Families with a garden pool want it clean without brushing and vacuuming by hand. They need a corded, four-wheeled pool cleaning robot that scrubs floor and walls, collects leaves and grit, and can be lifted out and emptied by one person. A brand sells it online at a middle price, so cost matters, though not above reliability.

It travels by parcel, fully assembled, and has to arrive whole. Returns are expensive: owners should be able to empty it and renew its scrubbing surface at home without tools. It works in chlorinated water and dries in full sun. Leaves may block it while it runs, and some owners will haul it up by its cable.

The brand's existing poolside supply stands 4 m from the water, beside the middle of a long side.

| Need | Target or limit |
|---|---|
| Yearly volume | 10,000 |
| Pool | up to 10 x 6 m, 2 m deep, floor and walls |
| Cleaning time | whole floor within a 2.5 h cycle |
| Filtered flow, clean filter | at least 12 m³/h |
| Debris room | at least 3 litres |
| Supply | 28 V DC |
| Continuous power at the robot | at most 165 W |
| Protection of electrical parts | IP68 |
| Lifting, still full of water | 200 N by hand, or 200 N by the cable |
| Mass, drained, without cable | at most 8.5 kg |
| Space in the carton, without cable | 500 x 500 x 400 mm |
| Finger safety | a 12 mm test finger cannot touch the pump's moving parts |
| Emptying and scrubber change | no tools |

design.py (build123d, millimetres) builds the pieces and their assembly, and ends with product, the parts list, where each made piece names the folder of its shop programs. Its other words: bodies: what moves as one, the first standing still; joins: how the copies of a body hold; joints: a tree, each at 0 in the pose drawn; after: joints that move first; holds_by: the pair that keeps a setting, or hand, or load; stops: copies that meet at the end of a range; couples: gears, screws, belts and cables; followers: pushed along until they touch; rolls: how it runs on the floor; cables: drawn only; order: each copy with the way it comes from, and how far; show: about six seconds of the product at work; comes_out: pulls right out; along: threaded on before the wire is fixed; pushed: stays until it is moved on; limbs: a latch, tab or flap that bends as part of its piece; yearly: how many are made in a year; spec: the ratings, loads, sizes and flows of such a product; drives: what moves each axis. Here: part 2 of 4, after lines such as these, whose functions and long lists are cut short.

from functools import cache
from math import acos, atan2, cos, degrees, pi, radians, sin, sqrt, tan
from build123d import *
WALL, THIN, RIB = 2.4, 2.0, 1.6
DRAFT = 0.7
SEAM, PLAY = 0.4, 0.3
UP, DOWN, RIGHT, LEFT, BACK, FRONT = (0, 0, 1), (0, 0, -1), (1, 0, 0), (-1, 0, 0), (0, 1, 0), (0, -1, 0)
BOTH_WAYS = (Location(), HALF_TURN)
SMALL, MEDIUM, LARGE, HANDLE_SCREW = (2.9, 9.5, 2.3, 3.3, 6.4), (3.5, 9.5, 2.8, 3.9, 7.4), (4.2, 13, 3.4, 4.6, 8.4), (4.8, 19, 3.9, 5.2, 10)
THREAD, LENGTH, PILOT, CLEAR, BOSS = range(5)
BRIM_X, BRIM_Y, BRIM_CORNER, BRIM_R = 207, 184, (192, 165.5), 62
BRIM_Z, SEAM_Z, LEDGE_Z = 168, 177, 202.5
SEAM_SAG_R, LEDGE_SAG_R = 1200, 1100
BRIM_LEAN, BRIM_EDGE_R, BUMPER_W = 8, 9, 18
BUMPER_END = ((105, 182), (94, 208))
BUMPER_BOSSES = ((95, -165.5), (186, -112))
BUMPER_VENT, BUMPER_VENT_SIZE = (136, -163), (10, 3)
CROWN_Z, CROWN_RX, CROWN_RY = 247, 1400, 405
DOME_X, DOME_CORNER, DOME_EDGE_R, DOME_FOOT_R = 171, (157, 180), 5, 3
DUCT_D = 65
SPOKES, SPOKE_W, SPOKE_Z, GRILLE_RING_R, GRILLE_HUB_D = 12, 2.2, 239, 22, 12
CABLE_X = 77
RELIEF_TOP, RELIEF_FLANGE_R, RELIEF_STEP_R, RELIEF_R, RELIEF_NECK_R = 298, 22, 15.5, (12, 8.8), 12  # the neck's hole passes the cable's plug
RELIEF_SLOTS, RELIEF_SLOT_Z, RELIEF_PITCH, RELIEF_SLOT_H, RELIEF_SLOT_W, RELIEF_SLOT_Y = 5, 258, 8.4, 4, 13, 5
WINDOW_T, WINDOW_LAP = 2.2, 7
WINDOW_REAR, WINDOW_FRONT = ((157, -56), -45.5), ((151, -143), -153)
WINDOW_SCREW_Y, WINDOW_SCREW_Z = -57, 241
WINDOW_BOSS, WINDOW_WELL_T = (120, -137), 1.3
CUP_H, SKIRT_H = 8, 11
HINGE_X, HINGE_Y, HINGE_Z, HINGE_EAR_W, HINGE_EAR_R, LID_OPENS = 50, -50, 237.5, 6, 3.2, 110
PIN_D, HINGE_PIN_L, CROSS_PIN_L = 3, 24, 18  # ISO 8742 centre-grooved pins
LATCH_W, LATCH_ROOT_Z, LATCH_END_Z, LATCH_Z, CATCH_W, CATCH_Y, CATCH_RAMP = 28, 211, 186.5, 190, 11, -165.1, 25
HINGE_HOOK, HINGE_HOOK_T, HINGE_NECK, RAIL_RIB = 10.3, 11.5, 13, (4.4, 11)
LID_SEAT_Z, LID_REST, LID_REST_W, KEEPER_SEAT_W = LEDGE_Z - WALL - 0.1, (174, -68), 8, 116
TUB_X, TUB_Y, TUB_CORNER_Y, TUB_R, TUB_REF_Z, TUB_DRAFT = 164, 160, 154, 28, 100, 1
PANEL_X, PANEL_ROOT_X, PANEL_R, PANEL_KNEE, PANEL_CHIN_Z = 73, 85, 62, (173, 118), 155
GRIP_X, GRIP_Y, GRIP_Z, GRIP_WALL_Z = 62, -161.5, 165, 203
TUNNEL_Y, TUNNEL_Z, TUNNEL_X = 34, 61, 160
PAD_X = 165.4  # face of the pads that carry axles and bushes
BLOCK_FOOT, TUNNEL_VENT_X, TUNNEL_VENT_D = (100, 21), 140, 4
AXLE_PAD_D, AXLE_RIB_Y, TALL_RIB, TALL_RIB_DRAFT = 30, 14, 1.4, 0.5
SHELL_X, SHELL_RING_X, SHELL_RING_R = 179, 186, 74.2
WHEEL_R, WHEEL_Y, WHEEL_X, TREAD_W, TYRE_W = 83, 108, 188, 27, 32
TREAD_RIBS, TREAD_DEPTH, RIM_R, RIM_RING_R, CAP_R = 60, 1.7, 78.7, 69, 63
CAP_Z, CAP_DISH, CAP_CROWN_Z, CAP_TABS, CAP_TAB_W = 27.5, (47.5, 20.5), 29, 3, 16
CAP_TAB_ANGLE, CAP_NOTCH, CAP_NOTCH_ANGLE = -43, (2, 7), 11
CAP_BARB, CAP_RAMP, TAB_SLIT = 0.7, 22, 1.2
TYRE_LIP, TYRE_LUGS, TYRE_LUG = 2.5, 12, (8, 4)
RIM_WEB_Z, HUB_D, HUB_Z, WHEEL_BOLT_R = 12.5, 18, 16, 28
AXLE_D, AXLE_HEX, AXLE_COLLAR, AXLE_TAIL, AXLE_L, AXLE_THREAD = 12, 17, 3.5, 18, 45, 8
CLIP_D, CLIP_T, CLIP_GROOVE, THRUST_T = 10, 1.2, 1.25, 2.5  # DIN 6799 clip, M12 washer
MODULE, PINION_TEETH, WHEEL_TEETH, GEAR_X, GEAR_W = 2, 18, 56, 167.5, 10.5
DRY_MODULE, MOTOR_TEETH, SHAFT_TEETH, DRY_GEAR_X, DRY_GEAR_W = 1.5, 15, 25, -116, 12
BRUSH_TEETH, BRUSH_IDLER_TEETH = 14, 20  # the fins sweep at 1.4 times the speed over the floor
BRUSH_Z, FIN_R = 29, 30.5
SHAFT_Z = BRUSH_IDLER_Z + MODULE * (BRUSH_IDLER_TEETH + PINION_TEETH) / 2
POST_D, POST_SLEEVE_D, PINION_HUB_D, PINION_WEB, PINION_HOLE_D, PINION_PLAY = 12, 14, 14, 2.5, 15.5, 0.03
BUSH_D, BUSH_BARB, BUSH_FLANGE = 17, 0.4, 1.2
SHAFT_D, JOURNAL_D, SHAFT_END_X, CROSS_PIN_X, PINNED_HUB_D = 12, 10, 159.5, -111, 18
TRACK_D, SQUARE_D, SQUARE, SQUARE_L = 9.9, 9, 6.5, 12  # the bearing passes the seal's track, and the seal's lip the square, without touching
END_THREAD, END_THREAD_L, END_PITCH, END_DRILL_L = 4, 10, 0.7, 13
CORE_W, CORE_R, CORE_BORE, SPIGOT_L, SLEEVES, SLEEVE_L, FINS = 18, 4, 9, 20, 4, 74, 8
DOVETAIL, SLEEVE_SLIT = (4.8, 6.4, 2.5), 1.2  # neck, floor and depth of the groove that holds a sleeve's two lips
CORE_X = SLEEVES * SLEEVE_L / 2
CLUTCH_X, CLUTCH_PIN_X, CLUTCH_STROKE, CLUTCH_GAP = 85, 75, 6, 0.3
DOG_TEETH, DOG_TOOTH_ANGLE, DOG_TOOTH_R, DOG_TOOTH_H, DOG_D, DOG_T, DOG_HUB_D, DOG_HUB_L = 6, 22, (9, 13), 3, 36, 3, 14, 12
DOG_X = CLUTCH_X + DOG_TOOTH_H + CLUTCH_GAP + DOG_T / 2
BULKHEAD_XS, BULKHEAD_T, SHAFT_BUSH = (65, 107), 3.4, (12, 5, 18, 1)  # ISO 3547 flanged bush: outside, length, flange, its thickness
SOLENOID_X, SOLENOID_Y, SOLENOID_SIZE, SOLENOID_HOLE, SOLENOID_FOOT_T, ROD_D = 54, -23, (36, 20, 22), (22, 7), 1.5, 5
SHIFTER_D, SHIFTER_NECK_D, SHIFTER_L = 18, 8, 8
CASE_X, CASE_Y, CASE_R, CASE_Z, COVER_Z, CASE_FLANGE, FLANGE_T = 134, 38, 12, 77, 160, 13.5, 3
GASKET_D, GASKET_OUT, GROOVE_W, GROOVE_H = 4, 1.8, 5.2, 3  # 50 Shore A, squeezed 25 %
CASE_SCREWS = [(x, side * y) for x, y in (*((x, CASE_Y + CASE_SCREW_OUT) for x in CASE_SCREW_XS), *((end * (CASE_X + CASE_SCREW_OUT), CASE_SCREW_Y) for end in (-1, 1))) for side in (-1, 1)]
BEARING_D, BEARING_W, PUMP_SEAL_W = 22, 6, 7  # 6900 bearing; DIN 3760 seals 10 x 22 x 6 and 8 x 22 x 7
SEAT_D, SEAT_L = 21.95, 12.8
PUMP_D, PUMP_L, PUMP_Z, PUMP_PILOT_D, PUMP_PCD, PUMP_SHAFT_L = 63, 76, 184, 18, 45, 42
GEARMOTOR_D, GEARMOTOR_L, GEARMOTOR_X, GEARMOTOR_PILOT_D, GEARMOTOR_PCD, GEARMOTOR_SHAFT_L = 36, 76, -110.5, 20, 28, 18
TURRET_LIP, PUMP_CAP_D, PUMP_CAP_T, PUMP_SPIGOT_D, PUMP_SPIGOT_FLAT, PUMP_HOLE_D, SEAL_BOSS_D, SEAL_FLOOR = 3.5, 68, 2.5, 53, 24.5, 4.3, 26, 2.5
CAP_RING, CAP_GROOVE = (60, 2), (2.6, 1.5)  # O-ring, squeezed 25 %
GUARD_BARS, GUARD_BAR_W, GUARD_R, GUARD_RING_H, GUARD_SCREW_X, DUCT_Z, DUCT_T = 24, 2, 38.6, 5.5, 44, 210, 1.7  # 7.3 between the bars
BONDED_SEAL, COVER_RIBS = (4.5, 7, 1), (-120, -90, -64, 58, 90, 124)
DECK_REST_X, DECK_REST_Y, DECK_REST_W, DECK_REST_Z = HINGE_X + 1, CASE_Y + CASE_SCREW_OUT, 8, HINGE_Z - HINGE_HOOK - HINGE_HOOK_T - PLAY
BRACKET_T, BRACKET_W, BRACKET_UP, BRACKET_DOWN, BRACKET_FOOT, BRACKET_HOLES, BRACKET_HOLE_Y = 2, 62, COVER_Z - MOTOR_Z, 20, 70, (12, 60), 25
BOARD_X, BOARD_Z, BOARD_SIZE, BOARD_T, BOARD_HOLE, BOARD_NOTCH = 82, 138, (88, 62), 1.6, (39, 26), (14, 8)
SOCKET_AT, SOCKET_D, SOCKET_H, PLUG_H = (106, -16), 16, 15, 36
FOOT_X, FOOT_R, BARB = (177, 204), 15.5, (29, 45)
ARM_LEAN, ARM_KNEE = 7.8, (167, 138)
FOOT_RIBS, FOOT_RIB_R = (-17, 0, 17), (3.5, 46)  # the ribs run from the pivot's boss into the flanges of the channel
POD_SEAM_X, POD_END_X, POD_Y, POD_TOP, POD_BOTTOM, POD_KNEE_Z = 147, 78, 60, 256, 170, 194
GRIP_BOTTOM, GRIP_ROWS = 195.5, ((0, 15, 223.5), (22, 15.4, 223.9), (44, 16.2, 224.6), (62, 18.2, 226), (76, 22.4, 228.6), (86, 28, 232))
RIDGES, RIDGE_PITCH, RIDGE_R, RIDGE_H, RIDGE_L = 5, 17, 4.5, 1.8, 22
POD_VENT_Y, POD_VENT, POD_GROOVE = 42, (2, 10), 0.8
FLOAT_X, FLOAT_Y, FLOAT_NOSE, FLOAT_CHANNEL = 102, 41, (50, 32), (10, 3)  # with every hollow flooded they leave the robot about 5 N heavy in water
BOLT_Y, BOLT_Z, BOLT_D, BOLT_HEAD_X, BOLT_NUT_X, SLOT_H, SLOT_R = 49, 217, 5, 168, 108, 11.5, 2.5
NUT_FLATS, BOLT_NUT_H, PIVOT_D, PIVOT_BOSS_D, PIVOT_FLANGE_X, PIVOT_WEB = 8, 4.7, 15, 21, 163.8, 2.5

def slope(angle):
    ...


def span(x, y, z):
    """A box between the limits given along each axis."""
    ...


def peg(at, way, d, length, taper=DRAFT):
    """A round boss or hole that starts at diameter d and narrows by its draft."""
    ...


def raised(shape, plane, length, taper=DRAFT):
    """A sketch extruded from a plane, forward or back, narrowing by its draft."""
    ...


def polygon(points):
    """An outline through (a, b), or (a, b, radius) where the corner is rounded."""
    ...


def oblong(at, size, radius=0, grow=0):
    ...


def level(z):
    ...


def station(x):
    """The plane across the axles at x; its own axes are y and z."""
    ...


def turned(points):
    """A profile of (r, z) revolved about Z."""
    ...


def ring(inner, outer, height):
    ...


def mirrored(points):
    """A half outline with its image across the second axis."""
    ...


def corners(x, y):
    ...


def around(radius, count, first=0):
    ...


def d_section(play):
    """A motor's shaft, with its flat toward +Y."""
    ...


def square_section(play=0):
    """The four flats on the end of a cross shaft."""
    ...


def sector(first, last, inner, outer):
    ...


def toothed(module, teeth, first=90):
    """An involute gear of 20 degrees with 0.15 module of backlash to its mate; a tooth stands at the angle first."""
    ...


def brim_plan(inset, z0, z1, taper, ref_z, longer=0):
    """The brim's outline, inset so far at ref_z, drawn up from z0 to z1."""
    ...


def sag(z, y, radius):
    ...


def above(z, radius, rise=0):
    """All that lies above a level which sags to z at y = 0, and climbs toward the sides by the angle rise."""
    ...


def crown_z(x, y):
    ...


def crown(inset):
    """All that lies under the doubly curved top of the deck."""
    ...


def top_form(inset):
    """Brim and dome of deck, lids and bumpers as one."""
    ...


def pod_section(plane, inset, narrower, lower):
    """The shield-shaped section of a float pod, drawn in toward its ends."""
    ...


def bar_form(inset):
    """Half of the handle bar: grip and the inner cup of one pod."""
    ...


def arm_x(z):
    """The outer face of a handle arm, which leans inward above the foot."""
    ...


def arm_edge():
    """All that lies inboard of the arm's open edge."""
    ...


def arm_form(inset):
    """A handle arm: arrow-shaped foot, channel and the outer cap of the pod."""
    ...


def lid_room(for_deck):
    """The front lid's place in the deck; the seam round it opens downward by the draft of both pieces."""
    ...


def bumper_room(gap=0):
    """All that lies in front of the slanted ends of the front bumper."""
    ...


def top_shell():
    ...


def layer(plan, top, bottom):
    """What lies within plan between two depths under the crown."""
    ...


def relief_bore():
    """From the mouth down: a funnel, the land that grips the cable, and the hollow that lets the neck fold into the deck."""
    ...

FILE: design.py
def make_strain_relief():
    low, top = crown_z(CABLE_X, 0) - 2 * WALL, RELIEF_TOP
    with BuildPart() as relief:
        add(turned([(RELIEF_NECK_R - 4, low - 7), (RELIEF_NECK_R - 1, low - 7), (RELIEF_NECK_R + 2, low - 1.5), (RELIEF_NECK_R + 2, low + 2), (RELIEF_FLANGE_R, low + 2), (RELIEF_FLANGE_R, CROWN_Z), (RELIEF_FLANGE_R - 1.5, CROWN_Z + 1.2),
                    (RELIEF_STEP_R, CROWN_Z + 1.8), (RELIEF_STEP_R - 0.5, CROWN_Z + 5), (RELIEF_R[0], CROWN_Z + 6.5), (RELIEF_R[1], top), *relief_bore()]))
        seat = Location((0, 0, crown_z(CABLE_X, RELIEF_STEP_R)), (0, degrees(CABLE_X / CROWN_RX), 0)) * Pos(0, 0, 0.5 - 2 * WALL)
        add(seat * ring(2 * RELIEF_NECK_R, 2 * RELIEF_FLANGE_R + 4, 2 * WALL - 0.5), mode=Mode.SUBTRACT)  # the groove that buttons cover and deck together
        with BuildSketch(Plane.YZ):  # wedge-shaped slots
            with Locations(*[Location((way * RELIEF_SLOT_Y, RELIEF_SLOT_Z + k * RELIEF_PITCH), 90 - 90 * way) for way in (-1, 1) for k in range(RELIEF_SLOTS)]):
                Polygon((0, -RELIEF_SLOT_H / 4), (RELIEF_R[0], -RELIEF_SLOT_H), (RELIEF_R[0], RELIEF_SLOT_H), (0, RELIEF_SLOT_H / 4), align=None)
        extrude(amount=RELIEF_SLOT_W / 2, both=True, mode=Mode.SUBTRACT)
    return relief.part


def window_plan(grow=0):
    (rear_x, rear_y), rear_mid = WINDOW_REAR
    (front_x, front_y), front_mid = WINDOW_FRONT
    rear, front = (rear_x + grow, rear_y + grow), (front_x + grow, front_y - grow)
    with BuildSketch() as plan:
        with BuildLine():
            ThreePointArc(rear, (0, rear_mid + grow), (-rear[0], rear[1]))
            ThreePointArc(front, (0, front_mid - grow), (-front[0], front[1]))
            for way in (-1, 1):
                ThreePointArc((way * rear[0], rear[1]), (way * (rear[0] - 1), (rear_y + front_y) / 2), (way * front[0], front[1]))
        make_face()
        fillet(plan.vertices().group_by(Axis.Y)[0], 18 + grow)
        fillet(plan.vertices().group_by(Axis.Y)[-1], 9 + grow)
    return plan.sketch


def window_seat_z():
    return crown_z(*WINDOW_BOSS) - WINDOW_T - CUP_H


def bumper_seat_z(y):
    return sag(LEDGE_Z, y, LEDGE_SAG_R) - WALL - CUP_H


def lid_cups():
    """(x, y, floor, rim) of the cups that take the bosses of window and bumper."""
    return [*((way * WINDOW_BOSS[0], WINDOW_BOSS[1], window_seat_z(), None) for way in (-1, 1)),
            *((way * x, y, bumper_seat_z(y), bumper_seat_z(y) + CUP_H - 2) for way in (-1, 1) for x, y in BUMPER_BOSSES)]


def latch_eye():
    return span((-CATCH_W / 2 - 1, CATCH_W / 2 + 1), (-BRIM_Y, -TUB_Y - 1), (LATCH_Z, LATCH_Z + 5))


def make_lid():
    rail_y, skirt_y = WINDOW_REAR[1] - 3, BUMPER_W + SEAM - BRIM_Y
    with BuildPart() as hollow:
        add(top_form(WALL))
        add(brim_plan(BUMPER_W + SEAM + THIN, SEAM_Z, CROWN_Z, 0.55, LEDGE_Z + 10), mode=Mode.INTERSECT)
        add([layer(window_plan(WALL), None, WINDOW_T + WALL), layer(oblong((0, rail_y + 10), (2 * WINDOW_REAR[0][0], 20)), None, WINDOW_T + WALL)], mode=Mode.SUBTRACT)
    with BuildPart() as opening:
        add(raised(window_plan(-WINDOW_LAP), level(LEDGE_Z - 5), 60, 0))
        add(raised(oblong((0, rail_y - 10), (2 * HINGE_X + HINGE_EAR_W, 20), 3), level(LEDGE_Z), 60, 0))
        add(raised(oblong((0, WINDOW_SCREW_Y + 6), (14, 26), 6.5), level(LEDGE_Z - 10), 80, 0), mode=Mode.SUBTRACT)
    with BuildPart() as lid:
        add(top_form(0))
        add(lid_room(False), mode=Mode.INTERSECT)
        add(above(LEDGE_Z - SKIRT_H, LEDGE_SAG_R), mode=Mode.INTERSECT)
        add([hollow.part, opening.part], mode=Mode.SUBTRACT)
        add(span((-BRIM_X, BRIM_X), (-BUMPER_END[0][0], 0), (SEAM_Z, CROWN_Z)) - above(LID_SEAT_Z, LEDGE_SAG_R), mode=Mode.SUBTRACT)  # no skirt where it would sweep the deck
        add(peg((0, WINDOW_SCREW_Y, WINDOW_SCREW_Z), DOWN, MEDIUM[BOSS], 12))
        add(layer(raised(oblong((0, rail_y + RAIL_RIB[0] / 2 + 0.6), (2 * WINDOW_REAR[0][0], RAIL_RIB[0])), level(CROWN_Z - 3), -25), WINDOW_T + 1, RAIL_RIB[1]))  # it stiffens the rear rail
        for x, y, floor, rim in lid_cups():
            add(peg((x, y, floor - THIN), UP, SMALL[BOSS] + 4.2, (rim or floor + CUP_H + 2) - floor + THIN, -DRAFT))
        for x in (-HINGE_X, HINGE_X):  # a cradle on each side of the deck's ear takes the hinge pin
            add(raised(oblong((x, HINGE_Y + 1), (HINGE_PIN_L + 0.6, 11)), level(HINGE_Z + 3.6), -8.2))
            add([span((x - HINGE_EAR_W / 2 - 0.1, x + HINGE_EAR_W / 2 + 0.1), (HINGE_Y - HINGE_NECK, HINGE_Y + HINGE_EAR_R + 0.4), (HINGE_Z - 8, CROWN_Z)),
                 span((x - HINGE_EAR_W / 2 - 0.1, x + HINGE_EAR_W / 2 + 0.1), (HINGE_Y, HINGE_Y + 8), (HINGE_Z - 8, HINGE_Z + 1.5)),
                 raised(polygon(mirrored([(PIN_D / 2 + 0.12, -PIN_D / 2 - 0.1, PIN_D / 2), (PIN_D / 2 + 0.2, 6)])), Plane(Pos(0, HINGE_Y, HINGE_Z) * station(x - HINGE_PIN_L / 2 - 0.4).location), HINGE_PIN_L + 0.8, 0)], mode=Mode.SUBTRACT)
        add(layer(window_plan(), None, WINDOW_T), mode=Mode.SUBTRACT)
        add(raised(polygon([(HINGE_Y + 11, HINGE_Z - 0.6), (HINGE_Y + 11, CROWN_Z), (HINGE_Y + 4.5, CROWN_Z)]), station(-DOME_X), 2 * DOME_X, 0), mode=Mode.SUBTRACT)  # the rear edge swings under the spine
        add([peg((0, WINDOW_SCREW_Y, WINDOW_SCREW_Z), DOWN, MEDIUM[PILOT], 10.5, 0.5), peg((0, WINDOW_SCREW_Y, WINDOW_SCREW_Z - WINDOW_WELL_T), UP, 9.8, 4, -10)], mode=Mode.SUBTRACT)
        for x, y, floor, rim in lid_cups():
            add([peg((x, y, floor), UP, SMALL[BOSS] + 0.4, CUP_H + (4 if rim is None else -1), -DRAFT), peg((x, y, floor - 3), UP, SMALL[CLEAR], 4, 0)], mode=Mode.SUBTRACT)
        # The latch: a springy tab that rides over the keeper's catch when fingers in the recess lift the bumper
        add(span((-LATCH_W / 2 - 2, LATCH_W / 2 + 2), (skirt_y - 1, skirt_y + 3.5), (LATCH_END_Z, LATCH_ROOT_Z)), mode=Mode.SUBTRACT)
        add(raised(oblong((0, skirt_y + 1.1), (LATCH_W, THIN)), level(LATCH_ROOT_Z + 1), LATCH_END_Z - LATCH_ROOT_Z - 1, 0.55))
        add(latch_eye(), mode=Mode.SUBTRACT)
    return lid.part


def make_window():
    with BuildPart() as window:
        add(layer(window_plan(-PLAY), 0, WINDOW_T))
        add(peg((0, WINDOW_SCREW_Y, WINDOW_SCREW_Z - WINDOW_WELL_T), UP, 9.4, WINDOW_WELL_T + 1, -10))
        add([peg((0, WINDOW_SCREW_Y, WINDOW_SCREW_Z), UP, 7.2, 4, -8), peg((0, WINDOW_SCREW_Y, WINDOW_SCREW_Z - 5), UP, MEDIUM[CLEAR], 6, 0)], mode=Mode.SUBTRACT)
        for way in (-1, 1):
            foot = (way * WINDOW_BOSS[0], WINDOW_BOSS[1], window_seat_z())
            add(peg(foot, UP, SMALL[BOSS] - 0.2, CUP_H + 1.5, -DRAFT) & crown(WINDOW_T / 2))
            add(peg(foot, UP, SMALL[PILOT], CUP_H + 0.2, 0.5), mode=Mode.SUBTRACT)
            for side in (-1, 1):  # pads that shut the hinge cradles
                add(raised(oblong((way * HINGE_X + side * (HINGE_EAR_W + HINGE_PIN_L) / 4, HINGE_Y), (7, PIN_D - 0.3)), level(HINGE_Z + PIN_D / 2 + 0.1), 2.8, 0))
    return window.part


def make_bumper():
    with BuildPart() as bumper:
        add(top_shell())
        add(bumper_room(SEAM), mode=Mode.INTERSECT)
        add(brim_plan(BUMPER_W, SEAM_Z, CROWN_Z + 2, 0, 0), mode=Mode.SUBTRACT)
        split(bisect_by=Plane.XZ.offset(BRIM_Y - 0.25), keep=Keep.BOTTOM)  # a land for the gate
        for way in (-1, 1):
            for x, y in BUMPER_BOSSES:
                add(peg((way * x, y, bumper_seat_z(y)), UP, SMALL[BOSS] - 0.2, CUP_H + 1, -DRAFT))
                add(peg((way * x, y, bumper_seat_z(y)), UP, SMALL[PILOT], CUP_H + 0.4, 0.5), mode=Mode.SUBTRACT)
            cheek = polygon([(-BRIM_Y, SEAM_Z + 14.6), (7 - BRIM_Y, SEAM_Z + 14.6), (7 - BRIM_Y, GRIP_WALL_Z + 0.5), (CATCH_Y + 0.6, GRIP_WALL_Z + 0.5), (CATCH_Y + 0.6, CROWN_Z), (-BRIM_Y, CROWN_Z)])
            rib = raised(oblong((way * (GRIP_X + 1.5), -BRIM_Y + 10), (RIB, 30)), level(LEDGE_Z + 15), -30, 0.6)
            add(raised(cheek, station(-PANEL_X), 2 * PANEL_X, 0) & rib & top_form(WALL / 2))  # it keeps the pump from drawing through the finger recess
            with BuildSketch(level(LEDGE_Z + 5)):  # air leaves here as the robot sinks
                with Locations(Location((way * BUMPER_VENT[0], BUMPER_VENT[1]), way * 8)):
                    SlotOverall(*BUMPER_VENT_SIZE)
            extrude(amount=15, mode=Mode.SUBTRACT)
    return bumper.part


# Handle

def bolt_slot(side, grow, seat, end, root, taper):
    """The slot that leads to a through screw's head or nut: parallel walls, root apart, round the screw, and a wider mouth with round corners."""
    way, step = (1 if end > seat else -1), BOLT_Y + 4.7 - grow
    half = [(BOLT_Y - root / 2 - 1.2 - grow, root / 2 + grow, 2 + grow), (step + 1, root / 2 + 0.1 + grow)]
    trap = polygon([(side * y, BOLT_Z + up * z, *rest) for up in (-1, 1) for y, z, *rest in half[::-up]])
    half = [(seat - way * (0.6 + grow), SLOT_H / 2 + grow, SLOT_R + grow), (end, SLOT_H / 2 + 0.6 + grow)]
    mouth = polygon([(x, BOLT_Z + up * z, *rest) for up in (-1, 1) for x, z, *rest in half[::-up]])
    return raised(trap, station(seat - way * grow), end - seat, taper) + raised(mouth, Plane.XZ.offset(-side * step), -side * 12, -2)


def nut_slot(side, grow=0):
    return bolt_slot(side, grow, BOLT_NUT_X, POD_END_X - 8, NUT_FLATS + 0.1, 0)


def head_slot(side, grow=0):
    return bolt_slot(side, grow, BOLT_HEAD_X, FOOT_X[1], SLOT_H - 2, -DRAFT)


def bolt_way(side, x0, x1, grow=0):
    return peg((x0, side * BOLT_Y, BOLT_Z), RIGHT if x1 > x0 else LEFT, BOLT_D + 0.4 + grow, abs(x1 - x0), -0.5)


def pod_vents():
    """Notches in the seam on both shoulders of a pod: its air leaves here, and water rises through the arm."""
    return [raised(oblong((side * POD_VENT_Y, POD_TOP), (POD_VENT[1], 20)), station(POD_SEAM_X - POD_VENT[0]), POD_VENT[0] + 1, 0) for side in (-1, 1)]


def pod_groove():
    """The shadow line at the pod's seam."""
    outside = oblong((0, POD_TOP), (3 * POD_Y, 2 * (POD_TOP - POD_BOTTOM - 8))) - pod_section(Plane.XY, POD_GROOVE, 0, 0)
    return raised(outside, station(POD_SEAM_X - POD_GROOVE), 2, 0)


def finger_ridge():
    """The underside of a spindle that lies across the grip."""
    tip = (RIDGE_R - RIDGE_H - 0.3, RIDGE_L / 2)
    with BuildPart() as ridge:
        with BuildSketch():
            with BuildLine():
                ThreePointArc(tip, (RIDGE_R, 0), (tip[0], -tip[1]))
                Polyline(tip, (0, tip[1]), (0, -tip[1]), (tip[0], -tip[1]))
            make_face()
        revolve(axis=Axis.Y)
        split(bisect_by=level(RIDGE_H - RIDGE_R + 1.2), keep=Keep.BOTTOM)
    return ridge.part


def make_handle_bar():
    ridge = finger_ridge()
    with BuildPart() as housings:
        add([nut_slot(side, THIN) for side in (-1, 1)])
        add([raised(oblong((side * (BOLT_Y + 8), BOLT_Z), (8, RIB)), station(POD_SEAM_X - 1), BOLT_NUT_X - POD_SEAM_X + 2, -0.6) for side in (-1, 1)])
        add(bar_form(WALL / 2), mode=Mode.INTERSECT)
    with BuildPart() as bar:
        add(bar_form(0))
        add(bar_form(WALL) - span((-1, THIN / 2), (-POD_Y, POD_Y), (POD_BOTTOM, POD_TOP)), mode=Mode.SUBTRACT)  # a web is left in the middle
        add(housings.part)
        for side in (-1, 1):
            add([peg((POD_SEAM_X, side * BOLT_Y, BOLT_Z), LEFT, 2 * BOLT_D, POD_SEAM_X - BOLT_NUT_X - 1, -0.6), peg((POD_SEAM_X, side * BOLT_Y, BOLT_Z), RIGHT, 8.2, 2.5, 2)])
            add([nut_slot(side), bolt_way(side, BOLT_NUT_X - 1, POD_SEAM_X + 4)], mode=Mode.SUBTRACT)
        add([*pod_vents(), pod_groove()], mode=Mode.SUBTRACT)
        mirror(about=Plane.YZ)
        with Locations(*[(x, 0, GRIP_BOTTOM - abs(x) * slope(1) + RIDGE_R - RIDGE_H) for x in ((k - RIDGES // 2) * RIDGE_PITCH for k in range(RIDGES))]):
            add(ridge)
    return bar.part


def make_handle_arm():
    skin = FOOT_X[1] - WALL / 2
    with BuildPart() as inner:
        add([head_slot(side, THIN) for side in (-1, 1)])
        for angle in FOOT_RIBS:  # ribs that fan out from the pivot
            add(raised(oblong((0, sum(FOOT_RIB_R) / 2), (RIB + 0.3, FOOT_RIB_R[1] - FOOT_RIB_R[0])), station(skin + 1), FOOT_X[0] + 7 - skin - 1).rotate(Axis.X, angle))
        add(arm_form(WALL / 2), mode=Mode.INTERSECT)
    with BuildPart() as arm:
        add(arm_form(0))
        add([arm_form(WALL), arm_edge()], mode=Mode.SUBTRACT)
        add([inner.part, peg((FOOT_X[0], 0, 0), RIGHT, HANDLE_SCREW[BOSS] - 0.4, skin - FOOT_X[0], -0.6)])
        add(peg((FOOT_X[0], 0, 0), RIGHT, HANDLE_SCREW[PILOT], skin - FOOT_X[0] - 1, 0.5), mode=Mode.SUBTRACT)
        for side in (-1, 1):
            add(peg((POD_SEAM_X, side * BOLT_Y, BOLT_Z), RIGHT, 2 * BOLT_D + 0.8, BOLT_HEAD_X - POD_SEAM_X - 1, -0.6))
            add([head_slot(side), bolt_way(side, BOLT_HEAD_X + 1, POD_SEAM_X - 1), peg((POD_SEAM_X, side * BOLT_Y, BOLT_Z), RIGHT, 8.5, 3, 2)], mode=Mode.SUBTRACT)
    return arm.part


def make_handle_pin():
    """Z runs outward from the flange's bearing face; the foot's boss sits in its end."""
    r, web, bore = PIVOT_D / 2, FOOT_X[0] - PIVOT_FLANGE_X, HANDLE_SCREW[BOSS] / 2
    return turned([(bore + 0.3, -THIN), (r + 2.2, -THIN), (r + 2.2, 0), (r, 0), (r - 0.17, web + 5.4), (r - 0.7, web + 6), (bore + 0.5, web + 6), (bore + 0.05, web + 5.4), (bore - 0.05, web),
                   (HANDLE_SCREW[CLEAR] / 2, web), (HANDLE_SCREW[CLEAR] / 2, web - PIVOT_WEB), (bore + 0.1, web - PIVOT_WEB)])


def make_float():
    """It lies across the pod's seam and gives way to the two screws; its nose rests on the arm's wall. Channels let air and water past it."""
    face = POD_SEAM_X + WALL
    with BuildPart() as core:
        add(bar_form(WALL))
        split(bisect_by=station(FLOAT_X))
        add([raised(oblong((side * (FLOAT_Y + 15), BOLT_Z), (30, SLOT_H + 7), 4), station(face), FLOAT_X - face, -1) for side in (-1, 1)], mode=Mode.SUBTRACT)
        width, depth = FLOAT_CHANNEL
        channels = [(-POD_VENT_Y + 4, POD_TOP - WALL - 2), (POD_VENT_Y - 4, POD_TOP - WALL - 2), (0, POD_TOP - WALL - 1)]
        add([raised(oblong(at, (width + 6, 2 * depth), 2), station(face), FLOAT_X - face, -1) for at in channels], mode=Mode.SUBTRACT)
        add(raised(oblong((0, POD_BOTTOM), (width, 2 * (WALL + depth)), 2), station(face), FLOAT_X - face, -1), mode=Mode.SUBTRACT)
        add(raised(oblong((0, BOLT_Z), FLOAT_NOSE, 10), station(face), FOOT_X[1] - face, 3))
        split(bisect_by=Plane((arm_x(BOLT_Z) - WALL, 0, BOLT_Z), z_dir=(1, 0, slope(ARM_LEAN))), keep=Keep.BOTTOM)
    return core.part


# Wheels and gears. Z runs along the axle, outward.

def cored(inner, outer, z0, z1):
    """The ring pocket between a gear's hub and its rim, from its web at z0 out to z1."""
    lean = abs(z1 - z0) * slope(2)
    return turned([(inner + lean, z0), (outer - lean, z0), (outer, z1), (inner, z1)])


def tyre_lugs(grow=0):
    """The lugs inside the tyre, which sit in notches in the edge of the rim."""
    lug = raised(oblong((RIM_R - 0.5, 0), (3 + 4 * grow, TYRE_LUG[0])), level(1), TYRE_LUG[1] + TYRE_LIP - 1, 3)
    return [lug.rotate(Axis.Z, 360 * (k + 0.5) / TYRE_LUGS) for k in range(TYRE_LUGS)]


def make_tyre():
    root, pitch = WHEEL_R - TREAD_DEPTH, 360 / TREAD_RIBS
    with BuildPart() as tyre:
        with BuildSketch():
            with BuildLine():
                crests, flutes = around(WHEEL_R, TREAD_RIBS), around(root, TREAD_RIBS, pitch / 2)
                before, after = (around(WHEEL_R - 0.4 * TREAD_DEPTH, TREAD_RIBS, way * pitch / 5) for way in (-1, 1))
                for k in range(TREAD_RIBS):
                    ThreePointArc(before[k], crests[k], after[k])
                    ThreePointArc(after[k - 1], flutes[k - 1], before[k])
            make_face()
            Circle(RIM_R + 1, mode=Mode.SUBTRACT)
        extrude(amount=TREAD_W)
        add(turned([(RIM_R - 2, 0), (root - 0.6, 0), (root - 0.6, TYRE_W - 1.5), (root - 1.6, TYRE_W), (RIM_RING_R + PLAY, TYRE_W), (RIM_RING_R + PLAY, TYRE_W - TYRE_LIP), (RIM_R - 0.2, TYRE_W - TYRE_LIP), (RIM_R - 0.2, TYRE_LIP), (RIM_R - 2, TYRE_LIP)]))
        add(tyre_lugs())
    return tyre.part


def cap_tab_places():
    return [Rot(0, 0, 360 * k / CAP_TABS) for k in range(CAP_TABS)]


def tab_window():
    """The opening in the rim's web through which a tab's underside is moulded."""
    with BuildPart() as window:
        add(raised(oblong((CAP_R - 4, 0), (18, CAP_TAB_W + 2)), level(RIM_WEB_Z - 2), WALL + 3, 0))
        Cylinder(CAP_R + 0.2, 100, mode=Mode.INTERSECT)
    return window.part

def tab_slits():
    """The slits beside and behind a tab, which make it a spring."""
    back, root, out = CAP_R + 0.3 + THIN, RIM_WEB_Z + WALL, CAP_TAB_W / 2 + TAB_SLIT
    with BuildPart() as slits:
        add([raised(oblong((back - 2, side * (out - TAB_SLIT / 2)), (9, TAB_SLIT)), level(root), TYRE_W - root, -0.6) for side in (-1, 1)])
        add(turned([(back + 0.1, CAP_Z), (back + 2, CAP_Z), (back + 2, TYRE_W), (back - 0.2, TYRE_W)]) & span((0, RIM_R), (-out, out), (0, TYRE_W)))
        add(peg((0, 0, root), UP, 2 * (back + TAB_SLIT), TYRE_W - root, -0.6), mode=Mode.INTERSECT)
    return slits.part


def make_rim():
    face, well, web = TYRE_W - TYRE_LIP, CAP_R + 0.3, RIM_WEB_Z + WALL
    with BuildPart() as rim:
        add(turned([(RIM_R + 0.3, TYRE_LIP), (RIM_R, face - 0.6), (RIM_R - 0.6, face), (RIM_RING_R, face), (RIM_RING_R, TYRE_W - 0.3), (RIM_RING_R - 1.5, TYRE_W - 0.3), (well + 0.1, CAP_Z + 0.7), (well - 0.05, web),
                    (HUB_D / 2 + 0.1, web), (HUB_D / 2 + 0.1, RIM_WEB_Z), (well + THIN - 0.1, RIM_WEB_Z), (well + THIN + 0.1, face - THIN), (RIM_R - THIN, face - THIN), (RIM_R - THIN + 0.3, TYRE_LIP)]))
        seat = [(CAP_DISH[0], web - 1), (well + 0.5, web - 1), (well + 0.5, CAP_Z - THIN), (CAP_R - 1.5, CAP_Z - THIN), (CAP_DISH[0], CAP_DISH[1] - THIN - 0.5)]
        rib = raised(polygon(seat), Plane.XZ.offset(-RIB / 2), RIB, 0) & raised(oblong((CAP_R, 0), (50, RIB)), level(web - 1), 15, 0.6)
        add([rib.rotate(Axis.Z, 30 + 60 * k) for k in range(6)])
        add([*(tab_window().moved(place) for place in cap_tab_places()), *tyre_lugs(1)], mode=Mode.SUBTRACT)
        tip, rise = CAP_R - CAP_BARB, TYRE_W - CAP_Z - 1.2
        tab = turned([(tip, CAP_Z + 0.15), (well + THIN, CAP_Z + 0.15), (well + THIN, TYRE_W - 0.3), (tip + rise * slope(CAP_RAMP), TYRE_W - 0.3), (tip, CAP_Z + 0.9)]) & span((0, RIM_R), (-CAP_TAB_W / 2, CAP_TAB_W / 2), (0, TYRE_W))
        add([tab.moved(place) for place in cap_tab_places()])
        add([tab_slits().moved(place) for place in cap_tab_places()], mode=Mode.SUBTRACT)
        with BuildSketch(level(RIM_WEB_Z)):
            with PolarLocations(WHEEL_BOLT_R, 3):
                Circle(LARGE[CLEAR] / 2)
            with PolarLocations(WHEEL_BOLT_R + 10, 3, 60):
                Circle(17)
        extrude(amount=WALL, mode=Mode.SUBTRACT)
    return rim.part


def cap_line(down):
    """The hub cap's face, or the same so much further in: rim, dish, step and crown."""
    r, z = CAP_DISH
    return [(CAP_R, CAP_Z - down), (CAP_R - 1.5 + down / 4, CAP_Z - down), (r + down / 4, z - down), (r - 1.5 - down * 0.8, z - down), (r - 2.5 - down, z + 4 - down / 2), (r - 5.5 - down / 3, z + 6 - down), (0, CAP_CROWN_Z - down)]


def make_hub_cap():
    with BuildPart() as cap:
        with BuildSketch(Plane.XZ):
            with BuildLine():
                for line in (cap_line(0), cap_line(THIN)):
                    Polyline(*line[:5])
                    RadiusArc(line[4], line[5], -4)
                    TangentArc(line[6], line[5], tangent=(1, 0))
                for k in (0, -1):
                    Line(cap_line(0)[k], cap_line(THIN)[k])
            make_face()
        revolve(axis=Axis.Z)
        with PolarLocations(CAP_R, CAP_TABS, CAP_NOTCH_ANGLE):  # a blade prises the cap off here
            Box(2 * CAP_NOTCH[0], CAP_NOTCH[1], 2 * TYRE_W, mode=Mode.SUBTRACT)
    return cap.part


def make_wheel_gear():
    back = GEAR_X - WHEEL_X
    web, root = back + (GEAR_W - WALL) / 2, MODULE * (WHEEL_TEETH / 2 - 1.25)
    heel = PAD_X + AXLE_COLLAR + PLAY - WHEEL_X
    with BuildPart() as gear:
        extrude(level(back) * toothed(MODULE, WHEEL_TEETH, 0), GEAR_W)
        add([cored(0.5, root - 2.2, web, back - 0.1), cored(0.5, root - 2.2, web + WALL, back + GEAR_W + 0.1)], mode=Mode.SUBTRACT)
        add(turned([(0, heel), (HUB_D / 2 + 0.2, heel), (HUB_D / 2 + 0.35, web + 1), (HUB_D / 2, HUB_Z - 0.6), (HUB_D / 2 - 0.6, HUB_Z), (0, HUB_Z)]))
        for k, (x, y) in enumerate(around(WHEEL_BOLT_R, 3)):
            add(peg((x, y, RIM_WEB_Z), DOWN, LARGE[BOSS] - 0.4, RIM_WEB_Z - web - 1, -0.6))
            add(raised(oblong(((HUB_D / 2 + WHEEL_BOLT_R - 4) / 2, 0), (WHEEL_BOLT_R - HUB_D / 2 - 1.5, THIN)), level(web + 1), RIM_WEB_Z - web - 2, 0.6).rotate(Axis.Z, 120 * k))
            add([peg((x, y, RIM_WEB_Z), DOWN, LARGE[PILOT], LARGE[LENGTH], 0.5), peg((x, y, web), UP, 5, RIM_WEB_Z - web - LARGE[LENGTH] + 1)], mode=Mode.SUBTRACT)
        bore, middle = AXLE_D / 2 + 0.1, (heel + HUB_Z) / 2
        add(turned([(0, back), (bore + 0.7, back), (bore + 0.7, heel), (bore + 0.16, heel + 0.6), (bore, middle), (bore + 0.16, HUB_Z), (0, HUB_Z)]), mode=Mode.SUBTRACT)
        with BuildSketch(level(web)):
            with PolarLocations(WHEEL_BOLT_R + 2, 3, 60):
                Circle(15)
        extrude(amount=WALL, mode=Mode.SUBTRACT)
    return gear.part


CLIP_Z = WHEEL_X + HUB_Z + PLAY + THRUST_T - PAD_X


def make_stub_axle():
    """Z is 0 on the tub's pad. A spanner holds its hexagon collar while the nut is tightened."""
    r, tail = AXLE_D / 2, AXLE_THREAD / 2
    with BuildPart() as axle:
        with BuildSketch():
            RegularPolygon(AXLE_HEX / 2, 6, major_radius=False)
        extrude(amount=AXLE_COLLAR)
        add(turned([(0, -AXLE_TAIL), (tail - 1, -AXLE_TAIL), (tail, 1 - AXLE_TAIL), (tail, 1), (r, 1), (r, CLIP_Z), (CLIP_D / 2, CLIP_Z), (CLIP_D / 2, CLIP_Z + CLIP_GROOVE),
                    (r, CLIP_Z + CLIP_GROOVE), (r, AXLE_L - 0.8), (r - 0.8, AXLE_L), (0, AXLE_L)]))
    return axle.part


def pinion_teeth(teeth, back, pocket):
    with BuildPart() as gear:
        extrude(level(back) * toothed(MODULE, teeth), GEAR_W)
        add(cored(pocket, MODULE * (teeth / 2 - 1.25) - 2.6, back + WALL, back + GEAR_W + 0.1), mode=Mode.SUBTRACT)
    return gear.part


def make_pinion():
    """Z is 0 at the end of its shaft."""
    back, r = GEAR_X - SHAFT_END_X, PINION_HUB_D / 2
    with BuildPart() as pinion:
        add([pinion_teeth(PINION_TEETH, back, r - 0.2), turned([(0, -SQUARE_L), (r - 0.8, -SQUARE_L), (r - 0.17, 0.7 - SQUARE_L), (r, back), (0, back)])])
        add(raised(square_section(0.02), level(0), -SQUARE_L, -0.5), mode=Mode.SUBTRACT)
        add([peg((0, 0, -1), UP, END_THREAD + 0.4, 5, 0), peg((0, 0, PINION_WEB), UP, 8.6, back + GEAR_W, -0.6), peg((0, 0, -SQUARE_L), UP, SQUARE_D + 0.8, 1, 45)], mode=Mode.SUBTRACT)
    return pinion.part


def brush_end(head):
    """Z is 0 at the core's end. The square spigot is pushed into the core, the hub runs in the tub's bush, and the side shell keeps it in."""
    back, r = GEAR_X - CORE_X, PINION_HUB_D / 2
    with BuildPart() as end:
        add([head, turned([(0, 0), (r - 0.8, 0), (r - 0.17, 0.7), (r, back), (0, back)]), raised(oblong((0, 0), (CORE_BORE, CORE_BORE), 1, 0.04), level(0), -SPIGOT_L, 0.5)])
        chamfer(end.faces().sort_by(Axis.Z)[0].edges(), 0.5)
        add([peg((0, 0, WALL), DOWN, CORE_BORE / 2, SPIGOT_L + WALL, -0.5), peg((0, 0, WALL), UP, 8.6, back + GEAR_W, -0.6)], mode=Mode.SUBTRACT)
    return end.part


def make_brush_pinion():
    return brush_end(pinion_teeth(BRUSH_TEETH, GEAR_X - CORE_X, END_THREAD / 2))


def make_brush_journal():
    back, r = GEAR_X - CORE_X, PINION_HUB_D / 2
    return brush_end(turned([(0, back), (r + 3.5, back), (r + 3.5, back + WALL), (r + 0.1, back + WALL), (r, back + GEAR_W), (0, back + GEAR_W)]))


def idle_gear(teeth):
    """Z is 0 on the tub's pad; it runs on a stainless sleeve."""
    back, hub, root = GEAR_X - PAD_X, POST_SLEEVE_D / 2 + 2.5, MODULE * (teeth / 2 - 1.25)
    web, end = back + (GEAR_W - WALL) / 2, SHELL_X - PAD_X - PLAY
    with BuildPart() as idler:
        extrude(level(back) * toothed(MODULE, teeth, 90 + 180 / teeth), GEAR_W)
        add([cored(hub - 1, root - 2.6, web, back - 0.1), cored(hub - 1, root - 2.6, web + WALL, back + GEAR_W + 0.1)], mode=Mode.SUBTRACT)
        add(turned([(0, PLAY), (hub - 0.1, PLAY), (hub, web + WALL / 2), (hub - 0.1, end), (0, end)]))
        add([peg((0, 0, 0), UP, POST_SLEEVE_D + PLAY, end + 1, 0), peg((0, 0, PLAY), UP, POST_SLEEVE_D + 1.5, 0.7, 45)], mode=Mode.SUBTRACT)
    return idler.part


def make_idler():
    return idle_gear(PINION_TEETH)


def make_brush_idler():
    return idle_gear(BRUSH_IDLER_TEETH)


def make_post_sleeve():
    return ring(POST_D, POST_SLEEVE_D, SHELL_X - PAD_X)


def make_bush():
    """Z is 0 on the tub's pad; its barb springs out behind the wall."""
    r, bore, grip, flange = BUSH_D / 2 + 0.04, PINION_HUB_D / 2 + 0.15, PAD_X - TUNNEL_X + PLAY, BUSH_FLANGE
    return turned([(bore + 0.1, -grip - 2), (r - 0.4, -grip - 2), (r + BUSH_BARB, -grip - 0.4), (r + BUSH_BARB, -grip), (r, -grip), (r, 0), (r + 2, 0), (r + 2, flange), (bore + 0.5, flange), (bore, flange - 0.5)])


def cross_hole(z=0):
    return peg((0, -PINNED_HUB_D, z), BACK, PIN_D, 2 * PINNED_HUB_D, 0)


SEAT_END_X, SQUARE_X = CASE_X + BEARING_W, SHAFT_END_X - SQUARE_L
TRACK_END_X = SEAT_END_X + PLAY + BEARING_W
BUSH_FACES = [x + way * (BULKHEAD_T / 2 + 0.15) for x, way in zip(BULKHEAD_XS, (-1, 1))]  # where the two bushes' flanges bear
SHOULDERS = [x + way * (SHAFT_BUSH[3] + PLAY) for x, way in zip(BUSH_FACES, (-1, 1))]
INNER_ENDS = (CLUTCH_X - 0.5, CLUTCH_X + 0.5)
DOG_SQUARE_X = BULKHEAD_XS[1] - BULKHEAD_T / 2 - 0.8


def outer_end():
    """(r, x) from the shoulder outward: the bearing's seat, the seal's track, a ramp of 20 degrees and the round that is milled square."""
    r, seat, end = SHAFT_D / 2, JOURNAL_D / 2, SQUARE_D / 2
    return [(r, CASE_X - 0.3), (r - 0.3, CASE_X), (seat, CASE_X), (seat, SEAT_END_X), (TRACK_D / 2, SEAT_END_X + PLAY), (TRACK_D / 2, TRACK_END_X), (end, SQUARE_X), (end, SHAFT_END_X - 0.5), (end - 0.5, SHAFT_END_X), (0, SHAFT_END_X)]


def flats(z0, z1):
    return [span((-SHAFT_D, SHAFT_D), (SQUARE / 2, SHAFT_D), (z0, z1)).rotate(Axis.Z, 90 * k) for k in range(4)]


def pinion_seat(way):
    """What is milled, drilled and tapped at a shaft's outer end."""
    at = (0, 0, way * SHAFT_END_X)
    return [*flats(way * SQUARE_X, at[2]), peg(at, (0, 0, -way), END_THREAD, END_THREAD_L, 0), peg(at, (0, 0, -way), END_THREAD - END_PITCH, END_DRILL_L, 0)]


def make_shaft():
    """The long cross shaft: the gearmotor turns it, and it turns the left wheels, the brush and the clutch's hub. Z is the robot's x."""
    r, journal, end = SHAFT_D / 2, JOURNAL_D / 2, INNER_ENDS[0]
    with BuildPart() as shaft:
        add(turned([(0, end), (journal - 0.5, end), (journal, end - 0.5), (journal, SHOULDERS[0]), (r - 0.3, SHOULDERS[0]), (r, SHOULDERS[0] - 0.3), *((a, -x) for a, x in outer_end())]))
        add([*pinion_seat(-1), cross_hole(CROSS_PIN_X), cross_hole(CLUTCH_PIN_X)], mode=Mode.SUBTRACT)
    return shaft.part


def make_steering_shaft():
    """The short cross shaft, which turns the right wheels; the dog slides on its inner square."""
    r, journal, square, end = SHAFT_D / 2, JOURNAL_D / 2, SQUARE_D / 2, INNER_ENDS[1]
    with BuildPart() as shaft:
        add(turned([(0, end), (square - 0.5, end), (square, end + 0.5), (square, DOG_SQUARE_X), (journal, DOG_SQUARE_X + 0.5), (journal, SHOULDERS[1]), (r - 0.3, SHOULDERS[1]), (r, SHOULDERS[1] + 0.3), *outer_end()]))
        add([*pinion_seat(1), *flats(end, DOG_SQUARE_X)], mode=Mode.SUBTRACT)
    return shaft.part


def dog_teeth(z, height, first):
    """A ring of square teeth, well narrower than their gaps so that the dog drops in while the hub turns; one stands at the angle first."""
    tooth = raised(sector(-DOG_TOOTH_ANGLE / 2, DOG_TOOTH_ANGLE / 2, *DOG_TOOTH_R), level(z), height, 0)
    return [tooth.rotate(Axis.Z, first + 360 * k / DOG_TEETH) for k in range(DOG_TEETH)]


def make_clutch_hub():
    """Z is 0 at its cross pin."""
    back, face, hub, rim = BULKHEAD_XS[0] + BULKHEAD_T / 2 + 1.3 - CLUTCH_PIN_X, CLUTCH_X - CLUTCH_PIN_X, PINNED_HUB_D / 2, DOG_TOOTH_R[1] + 0.5
    with BuildPart() as clutch:
        add([turned([(0, back), (hub - 0.2, back), (hub, face - DOG_T), (rim, face - DOG_T), (rim, face), (0, face)]), *dog_teeth(face, DOG_TOOTH_H, 90)])
        add([*(peg((0, 0, 0), way, JOURNAL_D + 0.05, face + 1, -0.55) for way in (UP, DOWN)), cross_hole(), peg((0, 0, back), UP, JOURNAL_D + 1.4, 0.6, 45)], mode=Mode.SUBTRACT)
    return clutch.part


def make_clutch_dog():
    """Z is 0 in the middle of its disc. The teeth on one face take the hub's, those on the other the rib of the case."""
    back = CLUTCH_X + 1 - DOG_X
    with BuildPart() as dog:
        Cylinder(DOG_D / 2, DOG_T)
        for way, length in ((-1, -back), (1, DOG_HUB_L + back)):
            add([peg((0, 0, 0), (0, 0, way), DOG_HUB_D, length), *dog_teeth(way * DOG_T / 2, way * DOG_TOOTH_H, 90 + 180 / DOG_TEETH)])
        for way, length in ((-1, -back), (1, DOG_HUB_L + back)):
            add([raised(square_section(0.1), level(0), way * length, -0.5), peg((0, 0, way * length), (0, 0, -way), SQUARE_D + 0.8, 0.8, 45)], mode=Mode.SUBTRACT)
    return dog.part


def make_shifter():
    """A spool on the solenoid's rod; the dog's disc runs in its groove. Z is 0 in the middle of the groove, where the rod ends."""
    r, end, half, socket = SHIFTER_D / 2, SHIFTER_L / 2, DOG_T / 2 + 0.1, ROD_D / 2 + 0.05
    side = [(r - 0.4, end), (r, end - 0.4), (r, half + 0.4), (r - 0.4, half), (SHIFTER_NECK_D / 2, half)]
    return turned([(socket + 0.4, -end), *((a, -z) for a, z in side), *reversed(side), (1.7, end), (1.7, 0), (socket, 0), (socket, 0.4 - end)])


def make_shaft_gear():
    """Z is 0 at its cross pin."""
    face, hub = DRY_GEAR_X - CROSS_PIN_X, PINNED_HUB_D / 2
    web, root = face - (DRY_GEAR_W + WALL) / 2, DRY_MODULE * (SHAFT_TEETH / 2 - 1.25)
    with BuildPart() as gear:
        extrude(level(face) * toothed(DRY_MODULE, SHAFT_TEETH, 90 + 180 / SHAFT_TEETH), -DRY_GEAR_W)
        add([cored(hub - 1, root - 2.6, web, face - DRY_GEAR_W - 0.1), cored(hub - 1, root - 2.6, web + WALL, face + 0.1)], mode=Mode.SUBTRACT)
        add(turned([(0, face - DRY_GEAR_W), (hub + 0.1, face - DRY_GEAR_W), (hub + 0.2, web + WALL / 2), (hub, -face), (0, -face)]))
        add([*(peg((0, 0, face), way, SHAFT_D + 0.18, DRY_GEAR_W + 1, -0.55) for way in (UP, DOWN)), cross_hole(), peg((0, 0, -face), DOWN, SHAFT_D + 1.4, 0.6, 45)], mode=Mode.SUBTRACT)
    return gear.part


def make_motor_pinion():
    with BuildPart() as pinion:
        extrude(toothed(DRY_MODULE, MOTOR_TEETH, -90), DRY_GEAR_W)
        extrude(d_section(PINION_PLAY), DRY_GEAR_W, mode=Mode.SUBTRACT)
    return pinion.part


def dovetail(grow=0):
    neck, floor, depth = DOVETAIL
    return polygon(mirrored([(floor / 2 + grow, CORE_W / 2 - depth - grow), (neck / 2 + grow, CORE_W / 2 - 0.8), (neck / 2 + grow, CORE_W / 2 + 1)]))


def make_brush_core():
    with BuildPart() as core:
        with BuildSketch():
            RectangleRounded(CORE_W, CORE_W, CORE_R)
            RectangleRounded(CORE_BORE, CORE_BORE, 1, mode=Mode.SUBTRACT)
            add(dovetail(), mode=Mode.SUBTRACT)
        extrude(amount=CORE_X, both=True)
    return core.part


def make_brush_sleeve():
    """It is slit, and its two lips hook into the core's groove: a worn one peels off and a new one wraps on with the brush in place."""
    with BuildPart() as sleeve:
        with BuildSketch():
            RectangleRounded(CORE_W + 2 * THIN, CORE_W + 2 * THIN, CORE_R + THIN)
            with PolarLocations(0, FINS, 180 / FINS):
                Trapezoid(THIN + 0.4, FIN_R, 88.6, rotation=-90, align=(Align.CENTER, Align.MIN))
            RectangleRounded(CORE_W - 0.3, CORE_W - 0.3, CORE_R, mode=Mode.SUBTRACT)
            add(dovetail(-0.05))
            with Locations((0, CORE_W / 2)):
                Rectangle(SLEEVE_SLIT, CORE_W / 2, mode=Mode.SUBTRACT)
        extrude(amount=SLEEVE_L)
    return sleeve.part


# The sealed motor block

def case_plan(grow):
    return oblong((0, 0), (2 * CASE_X, 2 * CASE_Y), CASE_R, grow)


def case_form(inset):
    with BuildPart() as form:
        add(raised(case_plan(-inset), level(COVER_Z), CASE_Z + inset - COVER_Z, 0.6))
        fillet(form.faces().sort_by(Axis.Z)[0].edges(), 5 - inset)
    return form.part


def case_bore():
    return peg((CASE_X - WALL - 3, 0, SHAFT_Z), RIGHT, BEARING_D - 4.5, 10, 0)


def bush_bore(d=SHAFT_BUSH[0]):
    return peg((BULKHEAD_XS[0] - BULKHEAD_T, 0, SHAFT_Z), RIGHT, d, CASE_X - BULKHEAD_XS[0], 0)


def gasket_groove(grow=0):
    return raised(case_plan(GASKET_OUT + GROOVE_W / 2 + grow) - case_plan(GASKET_OUT - GROOVE_W / 2 - grow), level(COVER_Z), -GROOVE_H - grow, 0)


SOLENOID_Z = SHAFT_Z - SOLENOID_SIZE[2] / 2
SOLENOID_SCREWS = [(SOLENOID_X + way * SOLENOID_HOLE[0], SOLENOID_Y + way * SOLENOID_HOLE[1]) for way in (-1, 1)]
LOCK_X = DOG_X + DOG_T / 2 + CLUTCH_STROKE + 0.5


def make_motor_case():
    """The cover lands on the flange, so the groove's depth sets the gasket's squeeze."""
    mouth, top = CASE_X + SEAT_L, SHAFT_Z + SHAFT_BUSH[2] / 2 + 0.5
    with BuildPart() as fittings:  # a wall for each shaft's inner bush, the rib that locks the dog, and the solenoid's bosses
        for x, first in zip(BULKHEAD_XS, (SOLENOID_Y + SOLENOID_SIZE[1] / 2 + 2.5, -CASE_Y)):
            add(raised(oblong((x, (first + CASE_Y) / 2), (BULKHEAD_T, CASE_Y - first)), level(top), CASE_Z - top, -0.5))
        add(raised(oblong(((LOCK_X + BULKHEAD_XS[1]) / 2, 0), (BULKHEAD_XS[1] - LOCK_X, 3)), level(SHAFT_Z - DOG_HUB_D / 2 - 1), CASE_Z - SHAFT_Z + DOG_HUB_D / 2 + 1, -0.5))
        add([peg((x, y, SOLENOID_Z), DOWN, SMALL[BOSS], SOLENOID_Z - CASE_Z, -DRAFT) for x, y in SOLENOID_SCREWS])
        add(case_form(WALL / 2), mode=Mode.INTERSECT)
        add([bush_bore(), *(peg((x, y, SOLENOID_Z), DOWN, SMALL[PILOT], SMALL[LENGTH], 0.5) for x, y in SOLENOID_SCREWS)], mode=Mode.SUBTRACT)
    with BuildPart() as case:
        add([case_form(0), raised(case_plan(CASE_FLANGE), level(COVER_Z), -FLANGE_T, 0), raised(case_plan(GASKET_OUT + GROOVE_W / 2 + THIN), level(COVER_Z), -GROOVE_H - WALL, 0)])
        add([peg((x, y, COVER_Z - 1), DOWN, LARGE[BOSS] - 0.4, LARGE[LENGTH] - 1) for x, y in CASE_SCREWS])
        add([peg((x, y, TUNNEL_Z + WALL), UP, LARGE[BOSS], CASE_Z - TUNNEL_Z, -DRAFT) for x, y in corners(*BLOCK_FOOT)])
        add([peg((CASE_X - 2, 0, SHAFT_Z), RIGHT, BEARING_D + 6.4, mouth - CASE_X + 2).moved(way) for way in BOTH_WAYS])
        add([case_form(WALL), gasket_groove()], mode=Mode.SUBTRACT)
        add(fittings.part)
        for way in BOTH_WAYS:
            add([hole.moved(way) for hole in (case_bore(), peg((CASE_X, 0, SHAFT_Z), RIGHT, SEAT_D, 20, 0), peg((mouth, 0, SHAFT_Z), LEFT, BEARING_D + 1.2, 0.8, 45))], mode=Mode.SUBTRACT)
        add([peg((x, y, COVER_Z), DOWN, LARGE[PILOT], LARGE[LENGTH] - FLANGE_T + 1, 0.5) for x, y in CASE_SCREWS], mode=Mode.SUBTRACT)
        add([peg((x, y, TUNNEL_Z + WALL), UP, LARGE[PILOT], CASE_Z - TUNNEL_Z - WALL, 0.5) for x, y in corners(*BLOCK_FOOT)], mode=Mode.SUBTRACT)
    return case.part


def make_gasket():
    """An O-ring, as it lies in its groove."""
    with BuildPart() as gasket:
        with BuildSketch(Plane.YZ):
            with Locations((CASE_Y + GASKET_OUT, 0)):
                Circle(GASKET_D / 2)
        sweep(path=case_plan(GASKET_OUT).wire())
    return gasket.part


BRACKET_SCREWS = [(GEARMOTOR_X - BRACKET_T + x, side * BRACKET_HOLE_Y) for x in BRACKET_HOLES for side in (-1, 1)]
BOARD_SCREWS = [(BOARD_X + x, y) for x, y in corners(*BOARD_HOLE)]
TURRET_TOP, COVER_TOP = PUMP_Z + TURRET_LIP, COVER_Z + FLANGE_T
PUMP_CAP_TOP, PUMP_SCREWS = TURRET_LIP + PUMP_CAP_T, around(PUMP_PCD / 2, 4, 45)
GUARD_Z, GUARD_TOP = PUMP_Z, SPOKE_Z - 1.5
TURRET_D = PUMP_D + 2 * FLANGE_T + 2


def turret(inset):
    return peg((0, 0, COVER_Z - 1 - inset), UP, TURRET_D - 2 * inset, TURRET_TOP - COVER_Z + 1 - inset * (TURRET_LIP / FLANGE_T - 1), 1)


def spigot_section(play=0):
    """The pump cap's spigot; its flat takes the motor's torque."""
    with BuildSketch() as sketch:
        Circle(PUMP_SPIGOT_D / 2 + play)
        with Locations((PUMP_SPIGOT_FLAT + play, 0)):
            Rectangle(PUMP_SPIGOT_D, PUMP_SPIGOT_D, align=(Align.MIN, Align.CENTER), mode=Mode.SUBTRACT)
    return sketch.sketch


def deck_rest(side, y):
    """A T of ribs on the cover's flange, on which a hinge hook of the deck bears when the pump draws deck and lids down. Its stem points away from the nearest screw."""
    tee = oblong((side * DECK_REST_X, y), (TALL_RIB, DECK_REST_W)) + oblong((side * (DECK_REST_X + DECK_REST_W / 2), y), (DECK_REST_W, TALL_RIB))
    return raised(tee, level(DECK_REST_Z), COVER_TOP - DECK_REST_Z, -TALL_RIB_DRAFT)


def make_motor_cover():
    bracket_pilot = MEDIUM[LENGTH] - BRACKET_T + 0.8
    with BuildPart() as cover:
        add(raised(case_plan(CASE_FLANGE), level(COVER_Z), FLANGE_T, 0))
        add(raised(case_plan(-WALL - PLAY), level(COVER_Z), -5.3, 4))  # pilots in the case
        add(raised(case_plan(-WALL - PLAY - 1.8), level(COVER_Z), -6, -2), mode=Mode.SUBTRACT)
        add(turret(0) & span((-CASE_X, CASE_X), (-CASE_X, CASE_X), (COVER_Z + 1, PUMP_Z + 10)))
        add([raised(oblong((x, 0), (THIN, 2 * CASE_Y)), level(COVER_TOP - 1), 6) for x in COVER_RIBS])
        add([deck_rest(side, y) for side, y in corners(1, DECK_REST_Y)])
        add([peg((x, y, COVER_Z + bracket_pilot + WALL), DOWN, MEDIUM[BOSS], bracket_pilot, -DRAFT) for x, y in BRACKET_SCREWS])
        add([peg((x, y, BOARD_Z), UP, SMALL[BOSS], COVER_Z - BOARD_Z + 1, -DRAFT) for x, y in BOARD_SCREWS])
        add([peg((side * GUARD_SCREW_X, 0, GUARD_Z), DOWN, MEDIUM[BOSS], GUARD_Z - COVER_Z - 1, -DRAFT) for side in (-1, 1)])
        add([turret(FLANGE_T), raised(spigot_section(0.1), level(PUMP_Z), TURRET_LIP, -1), peg((*SOCKET_AT, COVER_Z - 1), UP, SOCKET_D + 0.2, 5, 0)], mode=Mode.SUBTRACT)
        add(Pos(0, 0, TURRET_TOP - CAP_GROOVE[1]) * ring(CAP_RING[0], CAP_RING[0] + 2 * CAP_GROOVE[0], CAP_GROOVE[1]), mode=Mode.SUBTRACT)
        add([peg((x, y, COVER_Z - 1), UP, LARGE[CLEAR], 5, 0) for x, y in CASE_SCREWS], mode=Mode.SUBTRACT)
        add([peg((x, y, COVER_Z), UP, MEDIUM[PILOT], bracket_pilot, 0.5) for x, y in BRACKET_SCREWS], mode=Mode.SUBTRACT)
        for x, y in BOARD_SCREWS:  # the tall bosses are cored from both ends, with a wall between
            add([peg((x, y, BOARD_Z), UP, SMALL[PILOT], SMALL[LENGTH] - BOARD_T + 1, 0.5), peg((x, y, COVER_TOP), DOWN, 3.4, COVER_TOP - BOARD_Z - SMALL[LENGTH] - THIN)], mode=Mode.SUBTRACT)
        for x in (-GUARD_SCREW_X, GUARD_SCREW_X):
            add([peg((x, 0, GUARD_Z), DOWN, MEDIUM[PILOT], MEDIUM[LENGTH] - 1, 0.5), peg((x, 0, COVER_Z), UP, 4, GUARD_Z - COVER_Z - MEDIUM[LENGTH] - THIN)], mode=Mode.SUBTRACT)
    return cover.part


def pump_cap_profile():
    """(r, z) from the motor's pilot over spigot, flange and boss to the seal's seat."""
    pilot, spigot, r, boss, seat = (d / 2 for d in (PUMP_PILOT_D + 0.05, PUMP_SPIGOT_D, PUMP_CAP_D, SEAL_BOSS_D, SEAT_D))
    mouth = SEAL_FLOOR + PUMP_SEAL_W + 0.5
    return [(pilot, 0.4), (pilot + 0.4, 0), (spigot - 0.5, 0), (spigot, 0.5), (spigot, TURRET_LIP), (r, TURRET_LIP), (r, PUMP_CAP_TOP), (boss, PUMP_CAP_TOP), (boss, mouth),
            (seat + 0.4, mouth), (seat, mouth - 1), (seat, SEAL_FLOOR), (pilot, SEAL_FLOOR)]


def make_pump_cap():
    """Z is 0 on the pump motor's face. The screws draw it tight on the motor, steel on steel, and it gives the motor's heat to the water."""
    with BuildPart() as cap:
        add(turned(pump_cap_profile()))
        add([span((PUMP_SPIGOT_FLAT, PUMP_CAP_D), (-PUMP_CAP_D, PUMP_CAP_D), (0, TURRET_LIP)), *(peg((x, y, 0), UP, PUMP_HOLE_D, PUMP_CAP_TOP, 0) for x, y in PUMP_SCREWS)], mode=Mode.SUBTRACT)
    return cap.part


def guard_room():
    """The inside of the pump guard: its pilot on the turret, the cone behind its bars, and the duct."""
    pilot, r = TURRET_D / 2 - (GUARD_Z - COVER_Z) * slope(1) + 0.1, DUCT_D / 2 + 0.1
    return turned([(0, GUARD_Z), (pilot + 0.7, GUARD_Z), (pilot, GUARD_Z + 0.8), (pilot - 0.05, GUARD_Z + GUARD_RING_H), (r + DUCT_T, DUCT_Z), (r + 0.8, DUCT_Z), (r, DUCT_Z + 1.5), (r - 0.27, GUARD_TOP), (0, GUARD_TOP)])
